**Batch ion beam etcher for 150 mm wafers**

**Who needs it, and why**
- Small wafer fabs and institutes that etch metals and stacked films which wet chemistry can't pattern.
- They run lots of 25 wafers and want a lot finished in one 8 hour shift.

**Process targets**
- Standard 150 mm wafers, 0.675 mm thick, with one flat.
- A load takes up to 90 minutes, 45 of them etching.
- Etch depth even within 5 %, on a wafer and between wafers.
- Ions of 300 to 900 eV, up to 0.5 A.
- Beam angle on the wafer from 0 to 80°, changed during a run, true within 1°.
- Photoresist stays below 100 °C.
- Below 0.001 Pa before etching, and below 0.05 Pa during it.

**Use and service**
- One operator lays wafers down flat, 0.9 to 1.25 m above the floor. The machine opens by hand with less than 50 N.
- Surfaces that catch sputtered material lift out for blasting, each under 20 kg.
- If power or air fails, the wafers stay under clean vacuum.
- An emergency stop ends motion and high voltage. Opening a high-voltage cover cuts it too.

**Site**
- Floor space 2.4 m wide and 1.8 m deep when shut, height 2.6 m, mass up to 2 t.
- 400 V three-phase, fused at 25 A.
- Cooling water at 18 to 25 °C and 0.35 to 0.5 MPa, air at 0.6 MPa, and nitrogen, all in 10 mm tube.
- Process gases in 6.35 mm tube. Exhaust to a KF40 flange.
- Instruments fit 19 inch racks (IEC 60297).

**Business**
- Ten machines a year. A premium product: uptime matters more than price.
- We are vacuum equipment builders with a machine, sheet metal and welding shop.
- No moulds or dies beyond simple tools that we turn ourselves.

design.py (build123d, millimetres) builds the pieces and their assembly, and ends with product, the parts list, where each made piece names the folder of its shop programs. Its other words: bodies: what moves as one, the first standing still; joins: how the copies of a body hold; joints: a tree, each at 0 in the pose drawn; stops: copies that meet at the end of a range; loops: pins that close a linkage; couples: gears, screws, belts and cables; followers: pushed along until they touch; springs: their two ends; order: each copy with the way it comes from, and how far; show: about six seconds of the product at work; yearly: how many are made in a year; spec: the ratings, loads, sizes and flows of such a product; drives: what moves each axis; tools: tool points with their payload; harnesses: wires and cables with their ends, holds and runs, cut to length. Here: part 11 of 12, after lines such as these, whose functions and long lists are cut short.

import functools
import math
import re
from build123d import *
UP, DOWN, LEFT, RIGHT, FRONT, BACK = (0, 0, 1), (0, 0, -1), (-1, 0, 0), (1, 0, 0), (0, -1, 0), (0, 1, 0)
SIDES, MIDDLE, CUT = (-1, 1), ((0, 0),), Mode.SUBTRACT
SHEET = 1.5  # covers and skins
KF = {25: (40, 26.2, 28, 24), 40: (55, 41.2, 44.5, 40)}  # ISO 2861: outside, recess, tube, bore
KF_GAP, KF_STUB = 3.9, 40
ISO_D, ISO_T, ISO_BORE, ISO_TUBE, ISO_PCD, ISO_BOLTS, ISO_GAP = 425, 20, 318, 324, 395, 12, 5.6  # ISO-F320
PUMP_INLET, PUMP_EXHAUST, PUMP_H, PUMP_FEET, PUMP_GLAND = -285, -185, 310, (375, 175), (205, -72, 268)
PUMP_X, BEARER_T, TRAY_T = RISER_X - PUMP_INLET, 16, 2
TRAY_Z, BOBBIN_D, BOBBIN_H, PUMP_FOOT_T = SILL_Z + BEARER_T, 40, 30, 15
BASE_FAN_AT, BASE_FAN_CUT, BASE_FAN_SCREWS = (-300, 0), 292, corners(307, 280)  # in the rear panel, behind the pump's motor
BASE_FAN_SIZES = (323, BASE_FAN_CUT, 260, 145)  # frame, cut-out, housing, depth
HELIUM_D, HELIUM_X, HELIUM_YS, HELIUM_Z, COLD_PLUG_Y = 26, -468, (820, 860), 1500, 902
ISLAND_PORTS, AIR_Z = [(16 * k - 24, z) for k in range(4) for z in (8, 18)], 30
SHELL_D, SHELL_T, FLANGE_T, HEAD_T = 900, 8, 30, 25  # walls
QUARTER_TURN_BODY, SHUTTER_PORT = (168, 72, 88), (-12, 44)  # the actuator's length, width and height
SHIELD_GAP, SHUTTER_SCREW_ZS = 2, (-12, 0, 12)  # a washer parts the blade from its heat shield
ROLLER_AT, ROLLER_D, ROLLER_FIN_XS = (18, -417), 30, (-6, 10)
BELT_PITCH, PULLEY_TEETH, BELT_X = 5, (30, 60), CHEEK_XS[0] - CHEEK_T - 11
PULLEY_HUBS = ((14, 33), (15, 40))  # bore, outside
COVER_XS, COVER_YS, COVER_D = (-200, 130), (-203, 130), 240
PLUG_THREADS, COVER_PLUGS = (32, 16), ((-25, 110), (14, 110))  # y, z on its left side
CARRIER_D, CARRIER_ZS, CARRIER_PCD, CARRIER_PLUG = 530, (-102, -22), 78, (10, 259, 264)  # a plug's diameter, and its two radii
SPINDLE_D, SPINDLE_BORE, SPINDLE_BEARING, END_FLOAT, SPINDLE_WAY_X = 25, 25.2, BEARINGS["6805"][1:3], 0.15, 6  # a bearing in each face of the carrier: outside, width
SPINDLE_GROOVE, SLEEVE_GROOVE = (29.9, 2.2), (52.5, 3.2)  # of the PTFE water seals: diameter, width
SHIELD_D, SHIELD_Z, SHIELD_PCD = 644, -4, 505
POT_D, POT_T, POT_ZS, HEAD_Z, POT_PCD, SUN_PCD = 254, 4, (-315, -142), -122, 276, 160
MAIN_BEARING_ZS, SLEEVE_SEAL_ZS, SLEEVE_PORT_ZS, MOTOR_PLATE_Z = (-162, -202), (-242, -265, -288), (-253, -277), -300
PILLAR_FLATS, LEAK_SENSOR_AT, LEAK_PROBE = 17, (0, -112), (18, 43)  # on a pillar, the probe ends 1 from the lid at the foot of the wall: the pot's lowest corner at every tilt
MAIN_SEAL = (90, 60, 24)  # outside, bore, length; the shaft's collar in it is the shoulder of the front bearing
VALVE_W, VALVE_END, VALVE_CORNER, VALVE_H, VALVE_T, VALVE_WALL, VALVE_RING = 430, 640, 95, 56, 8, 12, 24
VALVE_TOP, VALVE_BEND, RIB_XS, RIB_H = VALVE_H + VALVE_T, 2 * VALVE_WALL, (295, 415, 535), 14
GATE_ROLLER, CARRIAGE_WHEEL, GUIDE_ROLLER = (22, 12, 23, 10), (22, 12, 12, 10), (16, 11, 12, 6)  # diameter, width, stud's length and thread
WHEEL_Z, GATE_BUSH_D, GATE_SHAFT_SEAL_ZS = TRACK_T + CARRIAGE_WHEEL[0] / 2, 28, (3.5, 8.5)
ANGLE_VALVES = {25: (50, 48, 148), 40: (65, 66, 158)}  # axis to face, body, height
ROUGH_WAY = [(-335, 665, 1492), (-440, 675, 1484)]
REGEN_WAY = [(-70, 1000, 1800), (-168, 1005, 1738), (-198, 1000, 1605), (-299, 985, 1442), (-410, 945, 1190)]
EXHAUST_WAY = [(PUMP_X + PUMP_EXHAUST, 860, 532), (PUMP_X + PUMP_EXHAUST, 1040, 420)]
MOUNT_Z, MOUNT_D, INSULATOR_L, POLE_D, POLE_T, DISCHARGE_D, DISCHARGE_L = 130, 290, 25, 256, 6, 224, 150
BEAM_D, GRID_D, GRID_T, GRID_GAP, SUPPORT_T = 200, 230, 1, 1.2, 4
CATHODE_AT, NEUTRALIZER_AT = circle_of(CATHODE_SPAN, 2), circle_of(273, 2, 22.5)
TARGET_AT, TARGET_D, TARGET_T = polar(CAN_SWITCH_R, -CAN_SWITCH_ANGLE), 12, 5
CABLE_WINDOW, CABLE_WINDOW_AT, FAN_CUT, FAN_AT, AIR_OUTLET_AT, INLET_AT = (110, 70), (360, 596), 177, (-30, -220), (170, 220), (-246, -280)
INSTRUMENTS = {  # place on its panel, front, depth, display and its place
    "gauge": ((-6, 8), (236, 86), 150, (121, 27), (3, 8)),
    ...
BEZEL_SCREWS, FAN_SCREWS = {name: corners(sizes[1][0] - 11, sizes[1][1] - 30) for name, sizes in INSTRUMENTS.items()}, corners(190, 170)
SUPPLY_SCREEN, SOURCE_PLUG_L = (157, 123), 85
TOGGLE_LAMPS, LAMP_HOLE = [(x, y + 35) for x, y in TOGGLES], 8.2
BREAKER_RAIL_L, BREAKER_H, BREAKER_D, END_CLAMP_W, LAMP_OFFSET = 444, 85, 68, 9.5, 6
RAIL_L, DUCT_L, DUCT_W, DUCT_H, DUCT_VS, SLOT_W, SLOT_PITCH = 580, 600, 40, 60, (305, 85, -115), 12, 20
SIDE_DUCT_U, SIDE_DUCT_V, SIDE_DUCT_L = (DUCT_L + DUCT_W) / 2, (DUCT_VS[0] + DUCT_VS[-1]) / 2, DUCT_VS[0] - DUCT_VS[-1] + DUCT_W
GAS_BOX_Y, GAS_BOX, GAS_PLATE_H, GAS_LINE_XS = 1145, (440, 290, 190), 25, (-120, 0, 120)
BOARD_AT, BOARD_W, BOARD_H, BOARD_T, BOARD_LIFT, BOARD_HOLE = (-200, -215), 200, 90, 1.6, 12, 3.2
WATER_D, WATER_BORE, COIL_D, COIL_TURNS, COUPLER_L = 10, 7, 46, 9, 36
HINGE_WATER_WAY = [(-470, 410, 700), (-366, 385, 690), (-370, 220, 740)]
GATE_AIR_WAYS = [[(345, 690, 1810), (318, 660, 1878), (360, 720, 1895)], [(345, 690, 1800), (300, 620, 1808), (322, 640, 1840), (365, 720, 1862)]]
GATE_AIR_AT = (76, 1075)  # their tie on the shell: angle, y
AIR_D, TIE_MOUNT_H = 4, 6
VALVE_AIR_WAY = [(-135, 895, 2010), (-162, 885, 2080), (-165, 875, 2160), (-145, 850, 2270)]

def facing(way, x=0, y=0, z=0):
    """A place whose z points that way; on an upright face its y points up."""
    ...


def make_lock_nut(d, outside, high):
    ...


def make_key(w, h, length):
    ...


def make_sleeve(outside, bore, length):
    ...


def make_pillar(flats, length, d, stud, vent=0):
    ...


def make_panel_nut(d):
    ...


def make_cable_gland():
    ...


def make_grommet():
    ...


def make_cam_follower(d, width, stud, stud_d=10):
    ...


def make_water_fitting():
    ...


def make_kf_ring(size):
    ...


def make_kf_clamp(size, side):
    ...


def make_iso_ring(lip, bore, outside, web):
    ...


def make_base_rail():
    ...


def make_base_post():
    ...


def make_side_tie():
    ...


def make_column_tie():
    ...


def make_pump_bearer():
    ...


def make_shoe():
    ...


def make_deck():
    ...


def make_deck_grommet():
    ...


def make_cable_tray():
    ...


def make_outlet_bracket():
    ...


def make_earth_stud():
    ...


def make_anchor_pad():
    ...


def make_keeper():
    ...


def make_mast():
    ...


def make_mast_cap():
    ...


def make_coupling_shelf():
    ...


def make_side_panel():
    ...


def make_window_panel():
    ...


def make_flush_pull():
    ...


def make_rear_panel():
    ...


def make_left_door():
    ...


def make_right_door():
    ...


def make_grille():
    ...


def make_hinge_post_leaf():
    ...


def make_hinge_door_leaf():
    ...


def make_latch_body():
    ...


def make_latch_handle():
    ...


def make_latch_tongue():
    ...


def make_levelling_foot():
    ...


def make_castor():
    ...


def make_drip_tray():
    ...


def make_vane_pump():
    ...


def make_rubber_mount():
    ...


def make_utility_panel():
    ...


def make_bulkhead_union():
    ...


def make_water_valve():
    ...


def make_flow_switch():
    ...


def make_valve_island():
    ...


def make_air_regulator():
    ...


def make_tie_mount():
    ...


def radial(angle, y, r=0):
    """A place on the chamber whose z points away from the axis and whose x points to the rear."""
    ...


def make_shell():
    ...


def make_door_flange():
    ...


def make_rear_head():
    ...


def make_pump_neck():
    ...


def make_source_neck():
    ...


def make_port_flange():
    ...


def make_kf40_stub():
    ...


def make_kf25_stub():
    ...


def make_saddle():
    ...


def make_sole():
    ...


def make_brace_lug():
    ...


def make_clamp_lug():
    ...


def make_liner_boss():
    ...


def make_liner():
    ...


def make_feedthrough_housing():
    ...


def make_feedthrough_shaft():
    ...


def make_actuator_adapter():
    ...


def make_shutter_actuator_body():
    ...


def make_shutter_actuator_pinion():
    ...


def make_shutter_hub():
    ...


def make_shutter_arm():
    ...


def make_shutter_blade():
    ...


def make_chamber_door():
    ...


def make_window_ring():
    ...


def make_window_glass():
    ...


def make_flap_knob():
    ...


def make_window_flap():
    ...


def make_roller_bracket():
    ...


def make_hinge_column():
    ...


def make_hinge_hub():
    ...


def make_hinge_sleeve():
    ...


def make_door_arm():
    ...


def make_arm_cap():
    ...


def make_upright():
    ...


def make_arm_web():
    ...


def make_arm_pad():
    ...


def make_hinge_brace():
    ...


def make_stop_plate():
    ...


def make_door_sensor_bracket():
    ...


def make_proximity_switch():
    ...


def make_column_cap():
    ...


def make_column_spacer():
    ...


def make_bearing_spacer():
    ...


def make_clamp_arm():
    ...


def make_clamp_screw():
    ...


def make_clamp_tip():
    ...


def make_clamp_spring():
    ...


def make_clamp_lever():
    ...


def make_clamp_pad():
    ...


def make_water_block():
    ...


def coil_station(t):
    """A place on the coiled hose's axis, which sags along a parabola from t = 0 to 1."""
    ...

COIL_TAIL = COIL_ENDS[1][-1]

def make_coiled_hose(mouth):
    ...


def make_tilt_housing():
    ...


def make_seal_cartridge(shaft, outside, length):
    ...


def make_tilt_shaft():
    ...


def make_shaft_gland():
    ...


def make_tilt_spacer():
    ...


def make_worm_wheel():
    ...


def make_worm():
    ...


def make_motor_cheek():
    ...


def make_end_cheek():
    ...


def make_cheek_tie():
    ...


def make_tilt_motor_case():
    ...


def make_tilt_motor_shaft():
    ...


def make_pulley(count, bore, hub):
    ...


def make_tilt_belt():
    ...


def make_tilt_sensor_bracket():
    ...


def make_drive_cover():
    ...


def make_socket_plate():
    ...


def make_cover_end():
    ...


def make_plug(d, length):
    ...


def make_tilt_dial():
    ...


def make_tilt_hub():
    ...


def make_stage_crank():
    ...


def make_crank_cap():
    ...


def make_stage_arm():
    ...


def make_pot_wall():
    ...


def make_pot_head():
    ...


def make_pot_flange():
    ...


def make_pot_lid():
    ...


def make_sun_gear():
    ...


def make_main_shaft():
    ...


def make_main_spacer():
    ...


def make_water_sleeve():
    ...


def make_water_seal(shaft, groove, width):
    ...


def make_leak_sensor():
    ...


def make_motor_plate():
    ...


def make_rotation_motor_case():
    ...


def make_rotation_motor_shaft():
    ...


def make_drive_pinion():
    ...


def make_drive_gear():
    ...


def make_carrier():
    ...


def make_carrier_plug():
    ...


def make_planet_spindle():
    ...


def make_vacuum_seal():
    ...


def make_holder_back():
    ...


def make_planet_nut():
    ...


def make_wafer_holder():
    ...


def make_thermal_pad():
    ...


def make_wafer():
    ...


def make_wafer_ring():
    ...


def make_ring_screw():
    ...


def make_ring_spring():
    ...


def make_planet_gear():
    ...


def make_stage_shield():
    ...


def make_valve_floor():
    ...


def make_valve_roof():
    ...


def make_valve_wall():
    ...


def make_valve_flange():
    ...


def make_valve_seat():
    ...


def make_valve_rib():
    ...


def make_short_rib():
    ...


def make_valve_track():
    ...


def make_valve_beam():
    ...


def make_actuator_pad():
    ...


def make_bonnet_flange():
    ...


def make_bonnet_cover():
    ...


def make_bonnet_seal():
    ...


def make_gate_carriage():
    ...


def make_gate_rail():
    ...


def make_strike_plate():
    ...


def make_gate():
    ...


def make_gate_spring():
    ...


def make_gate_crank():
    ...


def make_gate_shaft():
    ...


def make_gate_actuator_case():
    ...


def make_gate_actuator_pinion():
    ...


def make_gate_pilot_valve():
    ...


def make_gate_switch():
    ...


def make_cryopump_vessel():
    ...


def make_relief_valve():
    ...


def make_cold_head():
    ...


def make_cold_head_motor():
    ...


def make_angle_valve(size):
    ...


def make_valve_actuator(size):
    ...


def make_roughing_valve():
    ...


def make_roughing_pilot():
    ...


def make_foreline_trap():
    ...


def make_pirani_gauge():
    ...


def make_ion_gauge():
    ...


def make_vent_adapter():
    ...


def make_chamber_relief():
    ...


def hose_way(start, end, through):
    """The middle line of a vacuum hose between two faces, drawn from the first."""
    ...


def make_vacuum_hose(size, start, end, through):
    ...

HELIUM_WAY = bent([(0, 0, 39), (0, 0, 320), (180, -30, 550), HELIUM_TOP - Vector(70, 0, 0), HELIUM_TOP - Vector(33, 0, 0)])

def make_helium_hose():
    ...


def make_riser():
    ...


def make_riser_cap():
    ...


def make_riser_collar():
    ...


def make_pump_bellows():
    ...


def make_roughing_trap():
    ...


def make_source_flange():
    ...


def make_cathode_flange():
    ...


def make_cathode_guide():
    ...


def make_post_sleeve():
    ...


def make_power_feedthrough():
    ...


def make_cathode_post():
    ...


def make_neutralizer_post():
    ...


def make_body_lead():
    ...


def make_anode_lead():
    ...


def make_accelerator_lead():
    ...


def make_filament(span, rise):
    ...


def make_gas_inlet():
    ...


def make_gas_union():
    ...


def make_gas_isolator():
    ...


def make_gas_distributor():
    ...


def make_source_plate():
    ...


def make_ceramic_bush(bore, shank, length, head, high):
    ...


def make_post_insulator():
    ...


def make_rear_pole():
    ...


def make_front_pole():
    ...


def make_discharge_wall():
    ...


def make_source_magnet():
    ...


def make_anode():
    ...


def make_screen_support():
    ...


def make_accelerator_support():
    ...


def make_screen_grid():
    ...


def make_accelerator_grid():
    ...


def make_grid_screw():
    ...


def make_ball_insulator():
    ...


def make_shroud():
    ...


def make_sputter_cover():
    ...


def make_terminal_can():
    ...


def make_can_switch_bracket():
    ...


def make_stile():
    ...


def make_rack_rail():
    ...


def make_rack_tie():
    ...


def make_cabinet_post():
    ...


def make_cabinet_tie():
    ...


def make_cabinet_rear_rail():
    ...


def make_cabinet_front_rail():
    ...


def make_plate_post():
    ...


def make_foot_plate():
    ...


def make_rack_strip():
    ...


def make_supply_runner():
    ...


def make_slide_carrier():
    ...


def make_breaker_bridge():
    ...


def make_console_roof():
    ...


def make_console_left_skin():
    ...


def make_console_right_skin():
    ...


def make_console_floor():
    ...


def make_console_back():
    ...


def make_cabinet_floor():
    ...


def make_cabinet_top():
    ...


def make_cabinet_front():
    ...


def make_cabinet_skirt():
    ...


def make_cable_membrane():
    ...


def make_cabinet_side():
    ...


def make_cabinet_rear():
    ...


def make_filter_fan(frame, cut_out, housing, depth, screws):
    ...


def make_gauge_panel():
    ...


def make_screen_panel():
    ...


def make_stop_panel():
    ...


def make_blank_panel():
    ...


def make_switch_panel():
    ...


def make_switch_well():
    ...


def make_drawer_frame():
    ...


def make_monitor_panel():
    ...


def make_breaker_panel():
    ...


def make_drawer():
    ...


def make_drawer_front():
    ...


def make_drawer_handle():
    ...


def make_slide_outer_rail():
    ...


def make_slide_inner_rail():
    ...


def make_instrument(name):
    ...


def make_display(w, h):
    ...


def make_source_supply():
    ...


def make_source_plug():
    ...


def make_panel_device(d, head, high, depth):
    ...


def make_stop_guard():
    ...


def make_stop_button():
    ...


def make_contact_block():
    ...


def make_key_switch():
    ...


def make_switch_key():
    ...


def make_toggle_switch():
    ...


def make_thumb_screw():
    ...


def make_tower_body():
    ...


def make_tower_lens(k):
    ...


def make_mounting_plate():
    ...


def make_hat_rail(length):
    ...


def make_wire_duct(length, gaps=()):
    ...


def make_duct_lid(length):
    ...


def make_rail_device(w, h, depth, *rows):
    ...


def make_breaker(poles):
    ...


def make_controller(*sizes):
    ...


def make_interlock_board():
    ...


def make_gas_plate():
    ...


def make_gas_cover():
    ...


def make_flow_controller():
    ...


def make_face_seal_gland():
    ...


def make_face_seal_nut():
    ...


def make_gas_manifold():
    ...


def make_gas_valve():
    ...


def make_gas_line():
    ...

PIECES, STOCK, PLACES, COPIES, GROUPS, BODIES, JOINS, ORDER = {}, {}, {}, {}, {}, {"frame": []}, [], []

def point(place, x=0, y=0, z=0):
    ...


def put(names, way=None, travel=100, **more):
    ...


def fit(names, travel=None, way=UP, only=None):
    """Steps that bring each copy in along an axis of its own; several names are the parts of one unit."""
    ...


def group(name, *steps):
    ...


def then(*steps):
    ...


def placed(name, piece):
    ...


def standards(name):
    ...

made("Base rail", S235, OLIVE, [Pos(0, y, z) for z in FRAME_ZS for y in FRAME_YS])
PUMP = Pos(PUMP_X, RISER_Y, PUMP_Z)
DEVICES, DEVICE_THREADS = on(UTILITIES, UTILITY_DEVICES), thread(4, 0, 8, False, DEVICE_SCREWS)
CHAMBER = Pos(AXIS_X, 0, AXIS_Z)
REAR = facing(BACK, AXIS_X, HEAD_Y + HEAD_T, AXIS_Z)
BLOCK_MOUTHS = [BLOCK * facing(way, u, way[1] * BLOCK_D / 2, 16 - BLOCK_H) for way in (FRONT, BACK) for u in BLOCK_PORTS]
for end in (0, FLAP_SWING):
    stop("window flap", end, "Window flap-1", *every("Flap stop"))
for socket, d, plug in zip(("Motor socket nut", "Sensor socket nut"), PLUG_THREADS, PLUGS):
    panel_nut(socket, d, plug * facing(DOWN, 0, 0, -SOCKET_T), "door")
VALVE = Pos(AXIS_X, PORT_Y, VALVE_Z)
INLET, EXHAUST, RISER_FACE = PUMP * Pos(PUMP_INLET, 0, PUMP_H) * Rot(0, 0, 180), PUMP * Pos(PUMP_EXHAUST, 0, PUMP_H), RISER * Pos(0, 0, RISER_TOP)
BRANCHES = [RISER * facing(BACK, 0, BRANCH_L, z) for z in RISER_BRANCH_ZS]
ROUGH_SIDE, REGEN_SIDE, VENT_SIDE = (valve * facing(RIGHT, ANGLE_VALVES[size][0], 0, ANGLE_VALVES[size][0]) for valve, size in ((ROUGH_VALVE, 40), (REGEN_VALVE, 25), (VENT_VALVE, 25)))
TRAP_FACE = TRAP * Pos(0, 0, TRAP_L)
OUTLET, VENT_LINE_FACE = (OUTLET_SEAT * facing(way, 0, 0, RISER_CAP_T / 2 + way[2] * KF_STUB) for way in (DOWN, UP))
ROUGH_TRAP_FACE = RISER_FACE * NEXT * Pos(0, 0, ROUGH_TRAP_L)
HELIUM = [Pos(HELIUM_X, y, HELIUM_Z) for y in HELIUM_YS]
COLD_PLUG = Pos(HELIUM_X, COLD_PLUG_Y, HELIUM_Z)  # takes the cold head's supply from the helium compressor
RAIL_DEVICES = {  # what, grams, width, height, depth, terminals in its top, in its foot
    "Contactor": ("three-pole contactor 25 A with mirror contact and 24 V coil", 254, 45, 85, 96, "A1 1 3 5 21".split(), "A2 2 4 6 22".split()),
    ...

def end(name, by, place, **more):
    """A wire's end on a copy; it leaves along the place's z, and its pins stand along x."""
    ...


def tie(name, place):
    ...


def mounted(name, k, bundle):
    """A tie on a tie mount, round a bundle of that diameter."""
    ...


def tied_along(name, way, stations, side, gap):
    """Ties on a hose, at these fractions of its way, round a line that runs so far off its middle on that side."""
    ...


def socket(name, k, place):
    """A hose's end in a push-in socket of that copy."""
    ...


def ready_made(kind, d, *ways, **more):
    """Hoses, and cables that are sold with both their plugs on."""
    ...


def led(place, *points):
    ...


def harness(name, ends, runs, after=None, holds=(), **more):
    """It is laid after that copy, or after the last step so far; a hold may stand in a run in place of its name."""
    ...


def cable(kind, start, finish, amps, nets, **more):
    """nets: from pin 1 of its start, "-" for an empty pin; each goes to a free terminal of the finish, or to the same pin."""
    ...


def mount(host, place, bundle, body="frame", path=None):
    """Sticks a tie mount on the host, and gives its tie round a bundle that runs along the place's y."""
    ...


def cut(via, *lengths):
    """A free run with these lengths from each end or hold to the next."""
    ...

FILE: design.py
harness("Cold head", {"shelf": end("Cold head plug", "mould", COLD_PLUG * Pos(0, 0, 52)), "motor": end("Cold head motor", "M17 4", PLACES["Cold head motor"][0] * facing(LEFT, -84, 0, 105))},
        [cut(["shelf", *tied_along("Helium hose-2", HELIUM[1] * HELIUM_WAY, (0.17, 0.34, 0.51, 0.68), (0.4, 1, 0), HELIUM_D / 2 + 3.2), "motor"], 136, 142, 142, 143, 320)],
        cables=ready_made("grey 4x0.75 cold head cable", 6.4, ("shelf", "motor"), amps=0.5))

# Control air: from the valve island over the rear head to shutter, angle valves and gate
AIR_USERS = {
    **{name: socket(piece, k, facing(FRONT, 0, -ANGLE_VALVES[size][1] / 2 - 12, ANGLE_VALVES[size][2] - 22))
       for name, piece, k, size in (("roughing", "Roughing valve", 1, 40), ("regeneration", "Small valve actuator", 1, 25), ("vent", "Small valve actuator", 2, 25))},
    **{name: socket("Gate pilot valve", 1, Pos(8, -12 * s, 30)) for name, s in zip(("gate supply", "gate exhaust"), SIDES)},
    "shutter open": socket("Shutter actuator body", 1, facing(FRONT, SHUTTER_PORT[0], -QUARTER_TURN_BODY[1] / 2 - 15, SHUTTER_PORT[1])),
}
REGEN_TIES = tied_along("Regeneration hose", TRAP_FACE * hose_way(TRAP_FACE, BRANCHES[0], REGEN_WAY), (0.44, 0.3, 0.15, 0.03), (-1, 0.5, 0), (KF[25][2] + AIR_D) / 2)
GATE_AIR_TIES = [mount("Shell", CHAMBER * radial(*GATE_AIR_AT, SHELL_D / 2) * Rot(0, 0, 45), 7), *(mount("Valve roof", VALVE * Pos(255, y, VALVE_TOP), 7) for y in (170, 0))]
harness("Control air", {**AIR_USERS, **{f"{name} port": socket("Valve island", 1, facing(FRONT, u, -24, z)) for name, (u, z) in zip(AIR_USERS, ISLAND_PORTS[1:])}},
        [*([f"{name} port", length, *led(DEVICES[1], (u, -48, z), (0.75 * u + 8, z - 92, 48), (u / 3 + 20, -20, 80)), "low"]
           for name, (u, z), length in zip(AIR_USERS, ISLAND_PORTS[1:], (310, 330, 305, 345, 305, 325))),
         ["low", 280, "shutter"], ["shutter", 235, "shutter open"], {"via": ["low", 380, "high"], "cover": "ties"},
         ["high", 385, *led(REAR, (300, 330, 90), (190, 310, 150)), "vent"], ["high", 440, *led(REAR, (390, 340, -20)), "roughing"],
         cut(["high", *REGEN_TIES, *VALVE_AIR_WAY, "regeneration"], 345, 150, 153, 124, 425),
         {"via": cut(["high", "top", *led(REAR, (20, 470, 5)), *GATE_AIR_TIES], 295, 365, 395, 180), "cover": "ties"},
         *(cut([GATE_AIR_TIES[-1], *way, name], length) for length, way, name in zip((310, 370), GATE_AIR_WAYS, ("gate supply", "gate exhaust")))],
        holds={name: mounted("Tie mount", k, bundle) for k, (name, bundle) in enumerate((("low", 13), ("high", 11), ("top", 7), ("shutter", 7)), 1)},
        cables=ready_made("white PU air tube", AIR_D, *((f"{name} port", name) for name in AIR_USERS)))

# Cooling water: round the door's hinge to the water block, and from there to the tilt hub; the return runs inside the coiled hose
for k, job in enumerate(("return", "supply")):
    harness(f"Hinge water {job}", {"deck": socket("Deck union", 2 - k, Pos(0, 0, -2)), "block": socket("Water fitting", k + 3, Pos(0, 0, 6))},
            [cut(["deck", *((x + 25 * k, y + 25 * k, z) for x, y, z in HINGE_WATER_WAY), "block"], 640)], cables=ready_made("blue PU water hose", WATER_D, ("deck", "block")))
harness("Door water supply", {"coil": socket("Coiled hose", 1, COIL_TAIL * Pos(0, 0, COUPLER_L - 16)), "hub": socket("Hub fitting", 1, Pos(0, 0, 6))},
        [cut(["coil", point(PLACES["Hub fitting"][0], 0, -30, 100), "hub"], 270)], cables=ready_made("white PU water hose", WATER_D, ("coil", "hub")))
harness("Door water return", {"block": socket("Water fitting", 1, Pos(0, 0, 6)), "hub": socket("Hub fitting", 2, Pos(0, 0, 6))},
        [cut(["block", *(tie("Coiled hose", coil_station(t) * Pos(COIL_D / 2 - WATER_D, 0)) for t in (0, 3 / COIL_TURNS, 6 / COIL_TURNS, 8 / COIL_TURNS)), point(PLACES["Hub fitting"][1], 0, -30, 100), "hub"], 220, 130, 127, 86, 345)],
        cables=ready_made("white PU water hose", WATER_D, ("block", "hub")))

FAN_TIE = mount("Drip tray", Pos(80, 1020, TRAY_Z + TRAY_T), 8)
then(put("Wire duct lid", RIGHT), put("Side duct lid", RIGHT), put("Cabinet side", RIGHT), put("Console back", BACK), fit("Cabinet screw", only=range(1, 13)), put("Gas cover", UP, 220), fit("Gas box screw", only=(5, 6)),
     group("rear panel", put("Rear panel"), put("Base fan", BACK, 120), fit("Base fan screw")), put("@rear panel", BACK, 150), fit("Base panel screw", only=range(13, 19)))
harness("Fan cable", {"pump": end("Vane pump", "lead", PUMP * facing(BACK, PUMP_GLAND[0], -PUMP_GLAND[1], PUMP_GLAND[2])), "fan": end("Base fan", "lead", PLACES["Base fan"][0] * facing(LEFT, -BASE_FAN_SIZES[2] / 2, 40, -65))},
        [cut(["pump", (30, 850, 330), FAN_TIE, (80, 1190, 230), "fan"], 420, 360)], cables=[cable("4x1.5 cable", "pump", "fan", 0.25, "PE U V W")])  # the fan runs with the pump
then(put("Side panel", LEFT), fit("Flush pull", 20, only=(1, 2)), fit("Base panel screw", only=range(1, 7)))

if __name__ == "__main__":
    assembly = Compound(children=[
        *placed("Base rail", make_base_rail()),  # Base rail
        *placed("Base post", make_base_post()),  # Base post
        *placed("Side tie", make_side_tie()),  # Side tie
        *placed("Column tie", make_column_tie()),  # Column tie
        *placed("Pump bearer", make_pump_bearer()),  # Pump bearer
        *placed("Shoe", make_shoe()),  # Shoe
        *placed("Deck", make_deck()),  # Deck
        *placed("Anchor pad", make_anchor_pad()),  # Anchor pad
        *placed("Keeper", make_keeper()),  # Keeper
        *placed("Mast", make_mast()),  # Mast
        *placed("Mast cap", make_mast_cap()),  # Mast cap
        *placed("Coupling shelf", make_coupling_shelf()),  # Coupling shelf
        *placed("Outlet bracket", make_outlet_bracket()),  # Outlet bracket
        *placed("Cable tray", make_cable_tray()),  # Cable tray
        *placed("Earth stud", make_earth_stud()),  # Earth stud
        *placed("Deck grommet", make_deck_grommet()),  # Deck grommet
        *placed("Grommet", make_grommet()),  # Grommet
        *placed("Levelling foot", make_levelling_foot()),  # Levelling foot
        *standards("Nut M12"),  # Nut M12
        *standards("Nut M6"),  # Nut M6
        *placed("Castor", make_castor()),  # Castor
        *placed("Side panel", make_side_panel()),  # Side panel
        *placed("Window panel", make_window_panel()),  # Window panel
        *placed("Rear panel", make_rear_panel()),  # Rear panel
        *placed("Flush pull", make_flush_pull()),  # Flush pull
        *placed("Drip tray", make_drip_tray()),  # Drip tray
        *placed("Vane pump", make_vane_pump()),  # Vane pump
        *placed("Rubber mount", make_rubber_mount()),  # Rubber mount
        *placed("Utility panel", make_utility_panel()),  # Utility panel
        *standards("Cap screw M6x12"),  # Cap screw M6x12
        *placed("Bulkhead union", make_bulkhead_union()),  # Bulkhead union
        *placed("Water valve", make_water_valve()),  # Water valve
        *placed("Panel nut M22", make_panel_nut(22)),  # Panel nut M22
        *placed("Flow switch", make_flow_switch()),  # Flow switch
        *placed("Valve island", make_valve_island()),  # Valve island
        *placed("Air regulator", make_air_regulator()),  # Air regulator
        *standards("Button screw M4x8"),  # Button screw M4x8
        *placed("Left door", make_left_door()),  # Left door
        *placed("Right door", make_right_door()),  # Right door
        *placed("Grille", make_grille()),  # Grille
        *standards("Button screw M3x6"),  # Button screw M3x6
        *placed("Hinge post leaf", make_hinge_post_leaf()),  # Hinge post leaf
        *placed("Hinge door leaf", make_hinge_door_leaf()),  # Hinge door leaf
        *placed("Latch body", make_latch_body()),  # Latch body
        *placed("Latch handle", make_latch_handle()),  # Latch handle
        *placed("Latch tongue", make_latch_tongue()),  # Latch tongue
        *placed("Shell", make_shell()),  # Shell
        *placed("Door flange", make_door_flange()),  # Door flange
        *placed("Rear head", make_rear_head()),  # Rear head
        *placed("Pump neck", make_pump_neck()),  # Pump neck
        *placed("Source neck", make_source_neck()),  # Source neck
        *placed("Port flange", make_port_flange()),  # Port flange
        *placed("KF40 stub", make_kf40_stub()),  # KF40 stub
        *placed("KF25 stub", make_kf25_stub()),  # KF25 stub
        *placed("Saddle", make_saddle()),  # Saddle
        *placed("Sole", make_sole()),  # Sole
        *placed("Brace lug", make_brace_lug()),  # Brace lug
        *placed("Clamp lug", make_clamp_lug()),  # Clamp lug
        *placed("Liner boss", make_liner_boss()),  # Liner boss
        *standards("Door seal"),  # Door seal
        *placed("Liner", make_liner()),  # Liner
        *placed("ISO63 ring", make_iso_ring(69.9, 67, 88.2, KF_GAP)),  # ISO63 ring
        *placed("Feedthrough housing", make_feedthrough_housing()),  # Feedthrough housing
        *placed("Feedthrough shaft", make_feedthrough_shaft()),  # Feedthrough shaft
        *placed("Actuator adapter", make_actuator_adapter()),  # Actuator adapter
        *placed("Shutter actuator body", make_shutter_actuator_body()),  # Shutter actuator body
        *placed("Shutter actuator pinion", make_shutter_actuator_pinion()),  # Shutter actuator pinion
        *standards("Cap screw M6x20"),  # Cap screw M6x20
        *placed("Shutter hub", make_shutter_hub()),  # Shutter hub
        *placed("Shutter arm", make_shutter_arm()),  # Shutter arm
        *placed("Shutter blade", make_shutter_blade()),  # Shutter blade
        *placed("Spacer washer", make_sleeve(12, 5.1, SHIELD_GAP)),  # Spacer washer
        *placed("Hinge column", make_hinge_column()),  # Hinge column
        *standards("Hexagon bolt M20x45"),  # Hexagon bolt M20x45
        *placed("Hinge hub", make_hinge_hub()),  # Hinge hub
        *placed("Hinge sleeve", make_hinge_sleeve()),  # Hinge sleeve
        *placed("Door arm", make_door_arm()),  # Door arm
        *placed("Arm cap", make_arm_cap()),  # Arm cap
        *placed("Upright", make_upright()),  # Upright
        *placed("Arm web", make_arm_web()),  # Arm web
        *placed("Arm pad", make_arm_pad()),  # Arm pad
        *standards("Hinge bearing inner"),  # Hinge bearing inner
        *standards("Hinge bearing outer"),  # Hinge bearing outer
        *placed("Bearing spacer", make_bearing_spacer()),  # Bearing spacer
        *placed("Column spacer", make_column_spacer()),  # Column spacer
        *placed("Hinge brace", make_hinge_brace()),  # Hinge brace
        *placed("Stop plate", make_stop_plate()),  # Stop plate
        *placed("Column cap", make_column_cap()),  # Column cap
        *placed("Door sensor bracket", make_door_sensor_bracket()),  # Door sensor bracket
        *placed("Proximity switch", make_proximity_switch()),  # Proximity switch
        *placed("Panel nut M12", make_panel_nut(12)),  # Panel nut M12
        *placed("Chamber door", make_chamber_door()),  # Chamber door
        *standards("Cap screw M10x35"),  # Cap screw M10x35
        *standards("Button screw M8x10"),  # Button screw M8x10
        *placed("Window ring", make_window_ring()),  # Window ring
        *placed("Window glass", make_window_glass()),  # Window glass
        *standards("Window seal"),  # Window seal
        *standards("Button screw M5x25"),  # Button screw M5x25
        *placed("Flap knob", make_flap_knob()),  # Flap knob
        *placed("Window flap", make_window_flap()),  # Window flap
        *standards("Flap seal"),  # Flap seal
        *placed("Roller bracket", make_roller_bracket()),  # Roller bracket
        *placed("Door roller", make_cam_follower(ROLLER_D, 14, 12)),  # Door roller
        *placed("Water block", make_water_block()),  # Water block
        *placed("Water fitting", make_water_fitting()),  # Water fitting
        *placed("Coiled hose", make_coiled_hose(BLOCK_MOUTHS[1])),  # Coiled hose
        *placed("Clamp arm", make_clamp_arm()),  # Clamp arm
        *placed("Clamp washer", make_clamp_spring()),  # Clamp washer
        *placed("Clamp screw", make_clamp_screw()),  # Clamp screw
        *placed("Clamp tip", make_clamp_tip()),  # Clamp tip
        *placed("Clamp lever", make_clamp_lever()),  # Clamp lever
        *placed("Clamp pad", make_clamp_pad()),  # Clamp pad
        *placed("Tilt housing", make_tilt_housing()),  # Tilt housing
        *standards("Tilt housing seal"),  # Tilt housing seal
        *placed("Tilt seal", make_seal_cartridge(90, 125, 34)),  # Tilt seal
        *standards("Tilt bearing inner"),  # Tilt bearing inner
        *standards("Tilt bearing outer"),  # Tilt bearing outer
        *placed("Tilt shaft", make_tilt_shaft()),  # Tilt shaft
        *placed("Tilt spacer", make_tilt_spacer()),  # Tilt spacer
        *placed("Worm wheel", make_worm_wheel()),  # Worm wheel
        *placed("Wheel key", make_key(14, 9, 32)),  # Wheel key
        *placed("Tilt lock nut", make_lock_nut(80, 105, 18)),  # Tilt lock nut
        *placed("Worm", make_worm()),  # Worm
        *standards("Worm bearing inner"),  # Worm bearing inner
        *standards("Worm bearing outer"),  # Worm bearing outer
        *placed("Motor cheek", make_motor_cheek()),  # Motor cheek
        *placed("End cheek", make_end_cheek()),  # End cheek
        *placed("Cheek tie", make_cheek_tie()),  # Cheek tie
        *placed("Tilt motor case", make_tilt_motor_case()),  # Tilt motor case
        *placed("Tilt motor shaft", make_tilt_motor_shaft()),  # Tilt motor shaft
        *placed("Motor pulley", make_pulley(PULLEY_TEETH[0], *PULLEY_HUBS[0])),  # Motor pulley
        *placed("Worm pulley", make_pulley(PULLEY_TEETH[1], *PULLEY_HUBS[1])),  # Worm pulley
        *standards("Set screw M5x8"),  # Set screw M5x8
        *placed("Pulley key", make_key(5, 5, 20)),  # Pulley key
        *placed("Tilt belt", make_tilt_belt()),  # Tilt belt
        *placed("Tilt sensor bracket", make_tilt_sensor_bracket()),  # Tilt sensor bracket
        *placed("Cover pillar", make_pillar(12, COVER_D - SHEET, 6, 10)),  # Cover pillar
        *placed("Shaft gland", make_shaft_gland()),  # Shaft gland
        *placed("Drive cover", make_drive_cover()),  # Drive cover
        *placed("Socket plate", make_socket_plate()),  # Socket plate
        *placed("Cover end", make_cover_end()),  # Cover end
        *standards("Button screw M6x16"),  # Button screw M6x16
        *placed("Motor plug", make_plug(PLUG_THREADS[0], 52)),  # Motor plug
        *placed("Power plug", make_plug(PLUG_THREADS[0], 52)),  # Power plug
        *placed("Sensor plug", make_plug(PLUG_THREADS[1], 44)),  # Sensor plug
        *placed("Panel nut M32", make_panel_nut(32)),  # Panel nut M32
        *placed("Panel nut M16", make_panel_nut(16)),  # Panel nut M16
        *placed("Tilt dial", make_tilt_dial()),  # Tilt dial
        *placed("Tilt hub", make_tilt_hub()),  # Tilt hub
        *standards("Set screw M10x8"),  # Set screw M10x8
        *placed("Stage crank", make_stage_crank()),  # Stage crank
        *placed("Crank cap", make_crank_cap()),  # Crank cap
        *placed("Stage arm", make_stage_arm()),  # Stage arm
        *placed("Pot wall", make_pot_wall()),  # Pot wall
        *placed("Pot head", make_pot_head()),  # Pot head
        *placed("Pot flange", make_pot_flange()),  # Pot flange
        *placed("Pot lid", make_pot_lid()),  # Pot lid
        *standards("Lid seal"),  # Lid seal
        *placed("Sun gear", make_sun_gear()),  # Sun gear
        *placed("Main seal", make_seal_cartridge(MAIN_SEAL[1], *MAIN_SEAL[::2])),  # Main seal
        *standards("Main bearing inner"),  # Main bearing inner
        *standards("Main bearing outer"),  # Main bearing outer
        *placed("Main shaft", make_main_shaft()),  # Main shaft
        *placed("Main spacer", make_main_spacer()),  # Main spacer
        *placed("Main lock nut", make_lock_nut(50, 70, 13)),  # Main lock nut
        *placed("Gear lock nut", make_lock_nut(30, 45, 9)),  # Gear lock nut
        *placed("Gear key", make_key(8, 7, 16)),  # Gear key
        *placed("Drive gear", make_drive_gear()),  # Drive gear
        *placed("Drive pinion", make_drive_pinion()),  # Drive pinion
        *placed("Water sleeve", make_water_sleeve()),  # Water sleeve
        *placed("Sleeve seal", make_water_seal(45, *SLEEVE_GROOVE)),  # Sleeve seal
        *placed("Leak sensor", make_leak_sensor()),  # Leak sensor

        *placed("Motor pillar", make_pillar(PILLAR_FLATS, POT_ZS[1] - MOTOR_PLATE_Z, 6, 10)),  # Motor pillar
        *placed("Motor plate", make_motor_plate()),  # Motor plate
        *placed("Rotation motor case", make_rotation_motor_case()),  # Rotation motor case
        *placed("Rotation motor shaft", make_rotation_motor_shaft()),  # Rotation motor shaft
        *standards("Button screw M5x12"),  # Button screw M5x12
        *placed("Carrier", make_carrier()),  # Carrier
        *placed("Carrier plug", make_carrier_plug()),  # Carrier plug
        *placed("Vacuum seal", make_vacuum_seal()),  # Vacuum seal
        *placed("Spindle seal", make_water_seal(SPINDLE_D, *SPINDLE_GROOVE)),  # Spindle seal
        *standards("Spindle bearing inner"),  # Spindle bearing inner
        *standards("Spindle bearing outer"),  # Spindle bearing outer
        *placed("Shield pillar", make_pillar(10, SHIELD_Z - CARRIER_ZS[1], 5, 8, vent=1)),  # Shield pillar
        *placed("Stage shield", make_stage_shield()),  # Stage shield
        *placed("Planet spindle", make_planet_spindle()),  # Planet spindle
        *placed("Holder back", make_holder_back()),  # Holder back
        *placed("Wafer holder", make_wafer_holder()),  # Wafer holder
        *placed("Planet gear", make_planet_gear()),  # Planet gear
        *placed("Planet nut", make_planet_nut()),  # Planet nut
        *placed("Thermal pad", make_thermal_pad()),  # Thermal pad
        *placed("Wafer", make_wafer()),  # Wafer
        *placed("Wafer ring", make_wafer_ring()),  # Wafer ring
        *placed("Ring screw", make_ring_screw()),  # Ring screw
        *placed("Ring spring", make_ring_spring()),  # Ring spring
        *placed("Valve floor", make_valve_floor()),  # Valve floor
        *placed("Valve roof", make_valve_roof()),  # Valve roof
        *placed("Valve wall", make_valve_wall()),  # Valve wall
        *placed("Valve flange", make_valve_flange()),  # Valve flange
        *placed("Valve seat", make_valve_seat()),  # Valve seat
        *placed("Valve rib", make_valve_rib()),  # Valve rib
        *placed("Short rib", make_short_rib()),  # Short rib
        *placed("Valve track", make_valve_track()),  # Valve track
        *placed("Valve beam", make_valve_beam()),  # Valve beam
        *placed("Actuator pad", make_actuator_pad()),  # Actuator pad
        *placed("Bonnet flange", make_bonnet_flange()),  # Bonnet flange
        *placed("Bonnet cover", make_bonnet_cover()),  # Bonnet cover
        *placed("Bonnet seal", make_bonnet_seal()),  # Bonnet seal
        *standards("Cap screw M8x25"),  # Cap screw M8x25
        *placed("Gate carriage", make_gate_carriage()),  # Gate carriage
        *placed("Gate rail", make_gate_rail()),  # Gate rail
        *placed("Gate roller", make_cam_follower(*GATE_ROLLER)),  # Gate roller
        *placed("Guide roller", make_cam_follower(*GUIDE_ROLLER)),  # Guide roller
        *placed("Strike plate", make_strike_plate()),  # Strike plate
        *placed("Carriage wheel", make_cam_follower(*CARRIAGE_WHEEL)),  # Carriage wheel
        *placed("Gate bush", make_sleeve(GATE_BUSH_D, 25.05, VALVE_T)),  # Gate bush
        *placed("Gate", make_gate()),  # Gate
        *standards("Gate seal"),  # Gate seal
        *standards("Dowel 8x24"),  # Dowel 8x24
        *placed("Gate spring", make_gate_spring()),  # Gate spring
        *placed("Gate crank", make_gate_crank()),  # Gate crank
        *placed("Gate shaft", make_gate_shaft()),  # Gate shaft
        *placed("Gate actuator case", make_gate_actuator_case()),  # Gate actuator case
        *placed("Gate actuator pinion", make_gate_actuator_pinion()),  # Gate actuator pinion
        *placed("Gate pilot valve", make_gate_pilot_valve()),  # Gate pilot valve
        *placed("Gate switch", make_gate_switch()),  # Gate switch
        *placed("Cryopump vessel", make_cryopump_vessel()),  # Cryopump vessel
        *placed("Cold head", make_cold_head()),  # Cold head
        *placed("Cold head motor", make_cold_head_motor()),  # Cold head motor
        *placed("Relief valve", make_relief_valve()),  # Relief valve
        *placed("ISO320 ring", make_iso_ring(317.9, 314, 340.2, ISO_GAP)),  # ISO320 ring
        *standards("Hexagon bolt M12x45"),  # Hexagon bolt M12x45
        *placed("Riser", make_riser()),  # Riser
        *placed("Riser cap", make_riser_cap()),  # Riser cap
        *placed("Pump bellows", make_pump_bellows()),  # Pump bellows
        *placed("Roughing trap", make_roughing_trap()),  # Roughing trap
        *placed("Riser collar", make_riser_collar()),  # Riser collar
        *placed("Roughing valve", make_roughing_valve()),  # Roughing valve
        *placed("Roughing pilot", make_roughing_pilot()),  # Roughing pilot
        *placed("Small valve", make_angle_valve(25)),  # Small valve
        *placed("Small valve actuator", make_valve_actuator(25)),  # Small valve actuator
        *placed("Foreline trap", make_foreline_trap()),  # Foreline trap
        *placed("Pirani gauge", make_pirani_gauge()),  # Pirani gauge
        *placed("Ion gauge", make_ion_gauge()),  # Ion gauge
        *placed("Vent adapter", make_vent_adapter()),  # Vent adapter
        *placed("Chamber relief", make_chamber_relief()),  # Chamber relief
        *placed("Tie mount", make_tie_mount()),  # Tie mount
        *placed("Roughing hose", make_vacuum_hose(40, ROUGH_SIDE, ROUGH_TRAP_FACE, ROUGH_WAY)),  # Roughing hose
        *placed("Regeneration hose", make_vacuum_hose(25, TRAP_FACE, BRANCHES[0], REGEN_WAY)),  # Regeneration hose
        *placed("Exhaust hose", make_vacuum_hose(40, EXHAUST, OUTLET, EXHAUST_WAY)),  # Exhaust hose
        *placed("KF40 ring", make_kf_ring(40)),  # KF40 ring
        *placed("KF25 ring", make_kf_ring(25)),  # KF25 ring
        *placed("KF40 clamp", make_kf_clamp(40, -1)),  # KF40 clamp
        *placed("KF40 clamp back", make_kf_clamp(40, 1)),  # KF40 clamp back
        *placed("KF25 clamp", make_kf_clamp(25, -1)),  # KF25 clamp
        *placed("KF25 clamp back", make_kf_clamp(25, 1)),  # KF25 clamp back
        *placed("Helium hose", make_helium_hose()),  # Helium hose
        *placed("Source flange", make_source_flange()),  # Source flange
        *placed("Cathode flange", make_cathode_flange()),  # Cathode flange
        *placed("Cathode guide", make_cathode_guide()),  # Cathode guide
        *placed("Post sleeve", make_post_sleeve()),  # Post sleeve
        *placed("Power feedthrough", make_power_feedthrough()),  # Power feedthrough
        *placed("Cathode post", make_cathode_post()),  # Cathode post
        *placed("Neutralizer post", make_neutralizer_post()),  # Neutralizer post
        *placed("Body lead", make_body_lead()),  # Body lead
        *placed("Anode lead", make_anode_lead()),  # Anode lead
        *placed("Accelerator lead", make_accelerator_lead()),  # Accelerator lead
        *placed("Cathode filament", make_filament(math.dist(*CATHODE_AT), 30)),  # Cathode filament
        *placed("Neutralizer filament", make_filament(math.dist(*NEUTRALIZER_AT), 5)),  # Neutralizer filament
        *placed("Gas inlet", make_gas_inlet()),  # Gas inlet
        *placed("Gas union", make_gas_union()),  # Gas union
        *placed("Gas isolator", make_gas_isolator()),  # Gas isolator
        *placed("Gas distributor", make_gas_distributor()),  # Gas distributor
        *placed("Source pillar", make_pillar(17, MOUNT_Z, 8, 8, vent=2)),  # Source pillar
        *placed("Source plate", make_source_plate()),  # Source plate
        *placed("Post insulator", make_post_insulator()),  # Post insulator
        *placed("Rear pole", make_rear_pole()),  # Rear pole
        *placed("Anode", make_anode()),  # Anode
        *placed("Discharge wall", make_discharge_wall()),  # Discharge wall
        *placed("Source magnet", make_source_magnet()),  # Source magnet
        *placed("Tie rod", make_pillar(8, DISCHARGE_L, 5, 6, vent=1.5)),  # Tie rod
        *placed("Front pole", make_front_pole()),  # Front pole
        *placed("Screen support", make_screen_support()),  # Screen support
        *placed("Screen grid", make_screen_grid()),  # Screen grid
        *placed("Accelerator grid", make_accelerator_grid()),  # Accelerator grid
        *placed("Grid screw", make_grid_screw()),  # Grid screw
        *placed("Ball insulator", make_ball_insulator()),  # Ball insulator
        *placed("Accelerator support", make_accelerator_support()),  # Accelerator support
        *placed("Grid bush", make_ceramic_bush(4.2, 6.9, SUPPORT_T, 11, 5)),  # Grid bush
        *standards("Cap screw M4x16"),  # Cap screw M4x16
        *placed("Shroud", make_shroud()),  # Shroud
        *placed("Sputter cover", make_sputter_cover()),  # Sputter cover
        *placed("Terminal can", make_terminal_can()),  # Terminal can
        *placed("Can switch bracket", make_can_switch_bracket()),  # Can switch bracket
        *placed("Can switch", make_proximity_switch()),  # Can switch
        *placed("Switch target", make_sleeve(TARGET_D, 3, TARGET_T)),  # Switch target
        *placed("Cable gland", make_cable_gland()),  # Cable gland
        *placed("Stile", make_stile()),  # Stile
        *placed("Rack rail", make_rack_rail()),  # Rack rail
        *placed("Rack tie", make_rack_tie()),  # Rack tie
        *placed("Cabinet post", make_cabinet_post()),  # Cabinet post
        *placed("Cabinet tie", make_cabinet_tie()),  # Cabinet tie
        *placed("Cabinet rear rail", make_cabinet_rear_rail()),  # Cabinet rear rail
        *placed("Cabinet front rail", make_cabinet_front_rail()),  # Cabinet front rail
        *placed("Plate post", make_plate_post()),  # Plate post
        *placed("Foot plate", make_foot_plate()),  # Foot plate
        *placed("Rack strip", make_rack_strip()),  # Rack strip
        *placed("Supply runner", make_supply_runner()),  # Supply runner
        *placed("Slide carrier", make_slide_carrier()),  # Slide carrier
        *placed("Breaker bridge", make_breaker_bridge()),  # Breaker bridge
        *placed("Console roof", make_console_roof()),  # Console roof
        *placed("Console left skin", make_console_left_skin()),  # Console left skin
        *placed("Console right skin", make_console_right_skin()),  # Console right skin
        *placed("Console floor", make_console_floor()),  # Console floor
        *placed("Cabinet floor", make_cabinet_floor()),  # Cabinet floor
        *placed("Cabinet top", make_cabinet_top()),  # Cabinet top
        *placed("Cabinet front", make_cabinet_front()),  # Cabinet front
        *placed("Cabinet skirt", make_cabinet_skirt()),  # Cabinet skirt
        *placed("Console back", make_console_back()),  # Console back
        *placed("Cabinet side", make_cabinet_side()),  # Cabinet side
        *placed("Cabinet rear", make_cabinet_rear()),  # Cabinet rear
        *placed("Cable membrane", make_cable_membrane()),  # Cable membrane
        *placed("Filter fan", make_filter_fan(204, FAN_CUT, 120, 105, FAN_SCREWS)),  # Filter fan
        *placed("Base fan", make_filter_fan(*BASE_FAN_SIZES, BASE_FAN_SCREWS)),  # Base fan
        *placed("Gauge panel", make_gauge_panel()),  # Gauge panel
        *placed("Screen panel", make_screen_panel()),  # Screen panel
        *placed("Stop panel", make_stop_panel()),  # Stop panel
        *placed("Blank panel", make_blank_panel()),  # Blank panel
        *placed("Switch panel", make_switch_panel()),  # Switch panel
        *placed("Switch well", make_switch_well()),  # Switch well
        *placed("Drawer frame", make_drawer_frame()),  # Drawer frame
        *placed("Monitor panel", make_monitor_panel()),  # Monitor panel
        *placed("Breaker panel", make_breaker_panel()),  # Breaker panel
        *placed("Thumb screw", make_thumb_screw()),  # Thumb screw
        *placed("Gauge readout", make_instrument("gauge")),  # Gauge readout
        *placed("Gauge display", make_display(*INSTRUMENTS["gauge"][3])),  # Gauge display
        *placed("Touch panel", make_instrument("touch")),  # Touch panel
        *placed("Touch screen", make_display(*INSTRUMENTS["touch"][3])),  # Touch screen
        *placed("Temperature monitor", make_instrument("monitor")),  # Temperature monitor
        *placed("Monitor display", make_display(*INSTRUMENTS["monitor"][3])),  # Monitor display
        *placed("Source supply", make_source_supply()),  # Source supply
        *placed("Source plug", make_source_plug()),  # Source plug
        *placed("Supply screen", make_display(*SUPPLY_SCREEN)),  # Supply screen
        *placed("Stop guard", make_stop_guard()),  # Stop guard
        *placed("Stop button", make_stop_button()),  # Stop button
        *placed("Key switch", make_key_switch()),  # Key switch
        *placed("Switch key", make_switch_key()),  # Switch key
        *placed("Contact block", make_contact_block()),  # Contact block
        *placed("Buzzer", make_panel_device(16, 24, 10, 36)),  # Buzzer
        *placed("Toggle switch", make_toggle_switch()),  # Toggle switch
        *placed("Panel nut M6", make_panel_nut(6)),  # Panel nut M6
        *placed("Pilot lamp", make_panel_device(LAMP_HOLE + 0.08, 11, 4, 18)),  # Pilot lamp
        *placed("Tower body", make_tower_body()),  # Tower body
        *placed("Green lens", make_tower_lens(1)),  # Green lens
        *placed("Amber lens", make_tower_lens(2)),  # Amber lens
        *placed("Red lens", make_tower_lens(3)),  # Red lens
        *placed("Drawer", make_drawer()),  # Drawer
        *placed("Drawer front", make_drawer_front()),  # Drawer front
        *placed("Drawer handle", make_drawer_handle()),  # Drawer handle
        *placed("Slide outer rail", make_slide_outer_rail()),  # Slide outer rail
        *placed("Slide inner rail", make_slide_inner_rail()),  # Slide inner rail
        *standards("Cap screw M8x90"),  # Cap screw M8x90
        *standards("Cathode seal"),  # Cathode seal
        *standards("Nose seal"),  # Nose seal
        *standards("Vented button screw M5x10"),  # Vented button screw M5x10
        *standards("Vented cap screw M4x12"),  # Vented cap screw M4x12
        *standards("Vented cap screw M6x20"),  # Vented cap screw M6x20
        *placed("Mounting plate", make_mounting_plate()),  # Mounting plate
        *placed("Breaker rail", make_hat_rail(BREAKER_RAIL_L)),  # Breaker rail
        *placed("Device rail", make_hat_rail(RAIL_L)),  # Device rail
        *placed("Wire duct", make_wire_duct(DUCT_L)),  # Wire duct
        *placed("Wire duct lid", make_duct_lid(DUCT_L)),  # Wire duct lid
        *placed("Side duct", make_wire_duct(SIDE_DUCT_L, [v - SIDE_DUCT_V for v in DUCT_VS])),  # Side duct
        *placed("Side duct lid", make_duct_lid(SIDE_DUCT_L)),  # Side duct lid
        *placed("Interlock board", make_interlock_board()),  # Interlock board
        *placed("Board pillar", make_pillar(5.5, BOARD_LIFT, 3, 6)),  # Board pillar
        *placed("Four pole breaker", make_breaker(4)),  # Four pole breaker
        *placed("Three pole breaker", make_breaker(3)),  # Three pole breaker
        *placed("Controller", make_controller(*RAIL_DEVICES["Controller"][2:])),  # Controller
        *placed("Contactor", make_rail_device(*RAIL_DEVICES["Contactor"][2:])),  # Contactor
        *placed("Control supply", make_rail_device(*RAIL_DEVICES["Control supply"][2:])),  # Control supply
        *placed("Stepper supply", make_rail_device(*RAIL_DEVICES["Stepper supply"][2:])),  # Stepper supply
        *placed("Stepper drive", make_rail_device(*RAIL_DEVICES["Stepper drive"][2:])),  # Stepper drive
        *placed("Rotation drive", make_rail_device(*RAIL_DEVICES["Rotation drive"][2:])),  # Rotation drive
        *placed("Digital module", make_rail_device(*RAIL_DEVICES["Digital module"][2:])),  # Digital module
        *placed("Analogue module", make_rail_device(*RAIL_DEVICES["Analogue module"][2:])),  # Analogue module
        *placed("Safety relay", make_rail_device(*RAIL_DEVICES["Safety relay"][2:])),  # Safety relay
        *placed("Fuse terminals", make_rail_device(*RAIL_DEVICES["Fuse terminals"][2:])),  # Fuse terminals
        *placed("Power terminals", make_rail_device(*RAIL_DEVICES["Power terminals"][2:])),  # Power terminals
        *placed("Signal terminals", make_rail_device(*RAIL_DEVICES["Signal terminals"][2:])),  # Signal terminals
        *placed("End clamp", make_rail_device(END_CLAMP_W, 44, 30)),  # End clamp
        *placed("Gas plate", make_gas_plate()),  # Gas plate
        *placed("Gas cover", make_gas_cover()),  # Gas cover
        *placed("Flow controller", make_flow_controller()),  # Flow controller
        *placed("Face seal gland", make_face_seal_gland()),  # Face seal gland
        *placed("Face seal nut", make_face_seal_nut()),  # Face seal nut
        *placed("Gas manifold", make_gas_manifold()),  # Gas manifold
        *placed("Gas valve", make_gas_valve()),  # Gas valve
        *placed("Gas line", make_gas_line()),  # Gas line
        *placed("Gas cover pillar", make_pillar(10, GAS_BOX[2] - SHEET, 4, 6)),  # Gas cover pillar
    ])
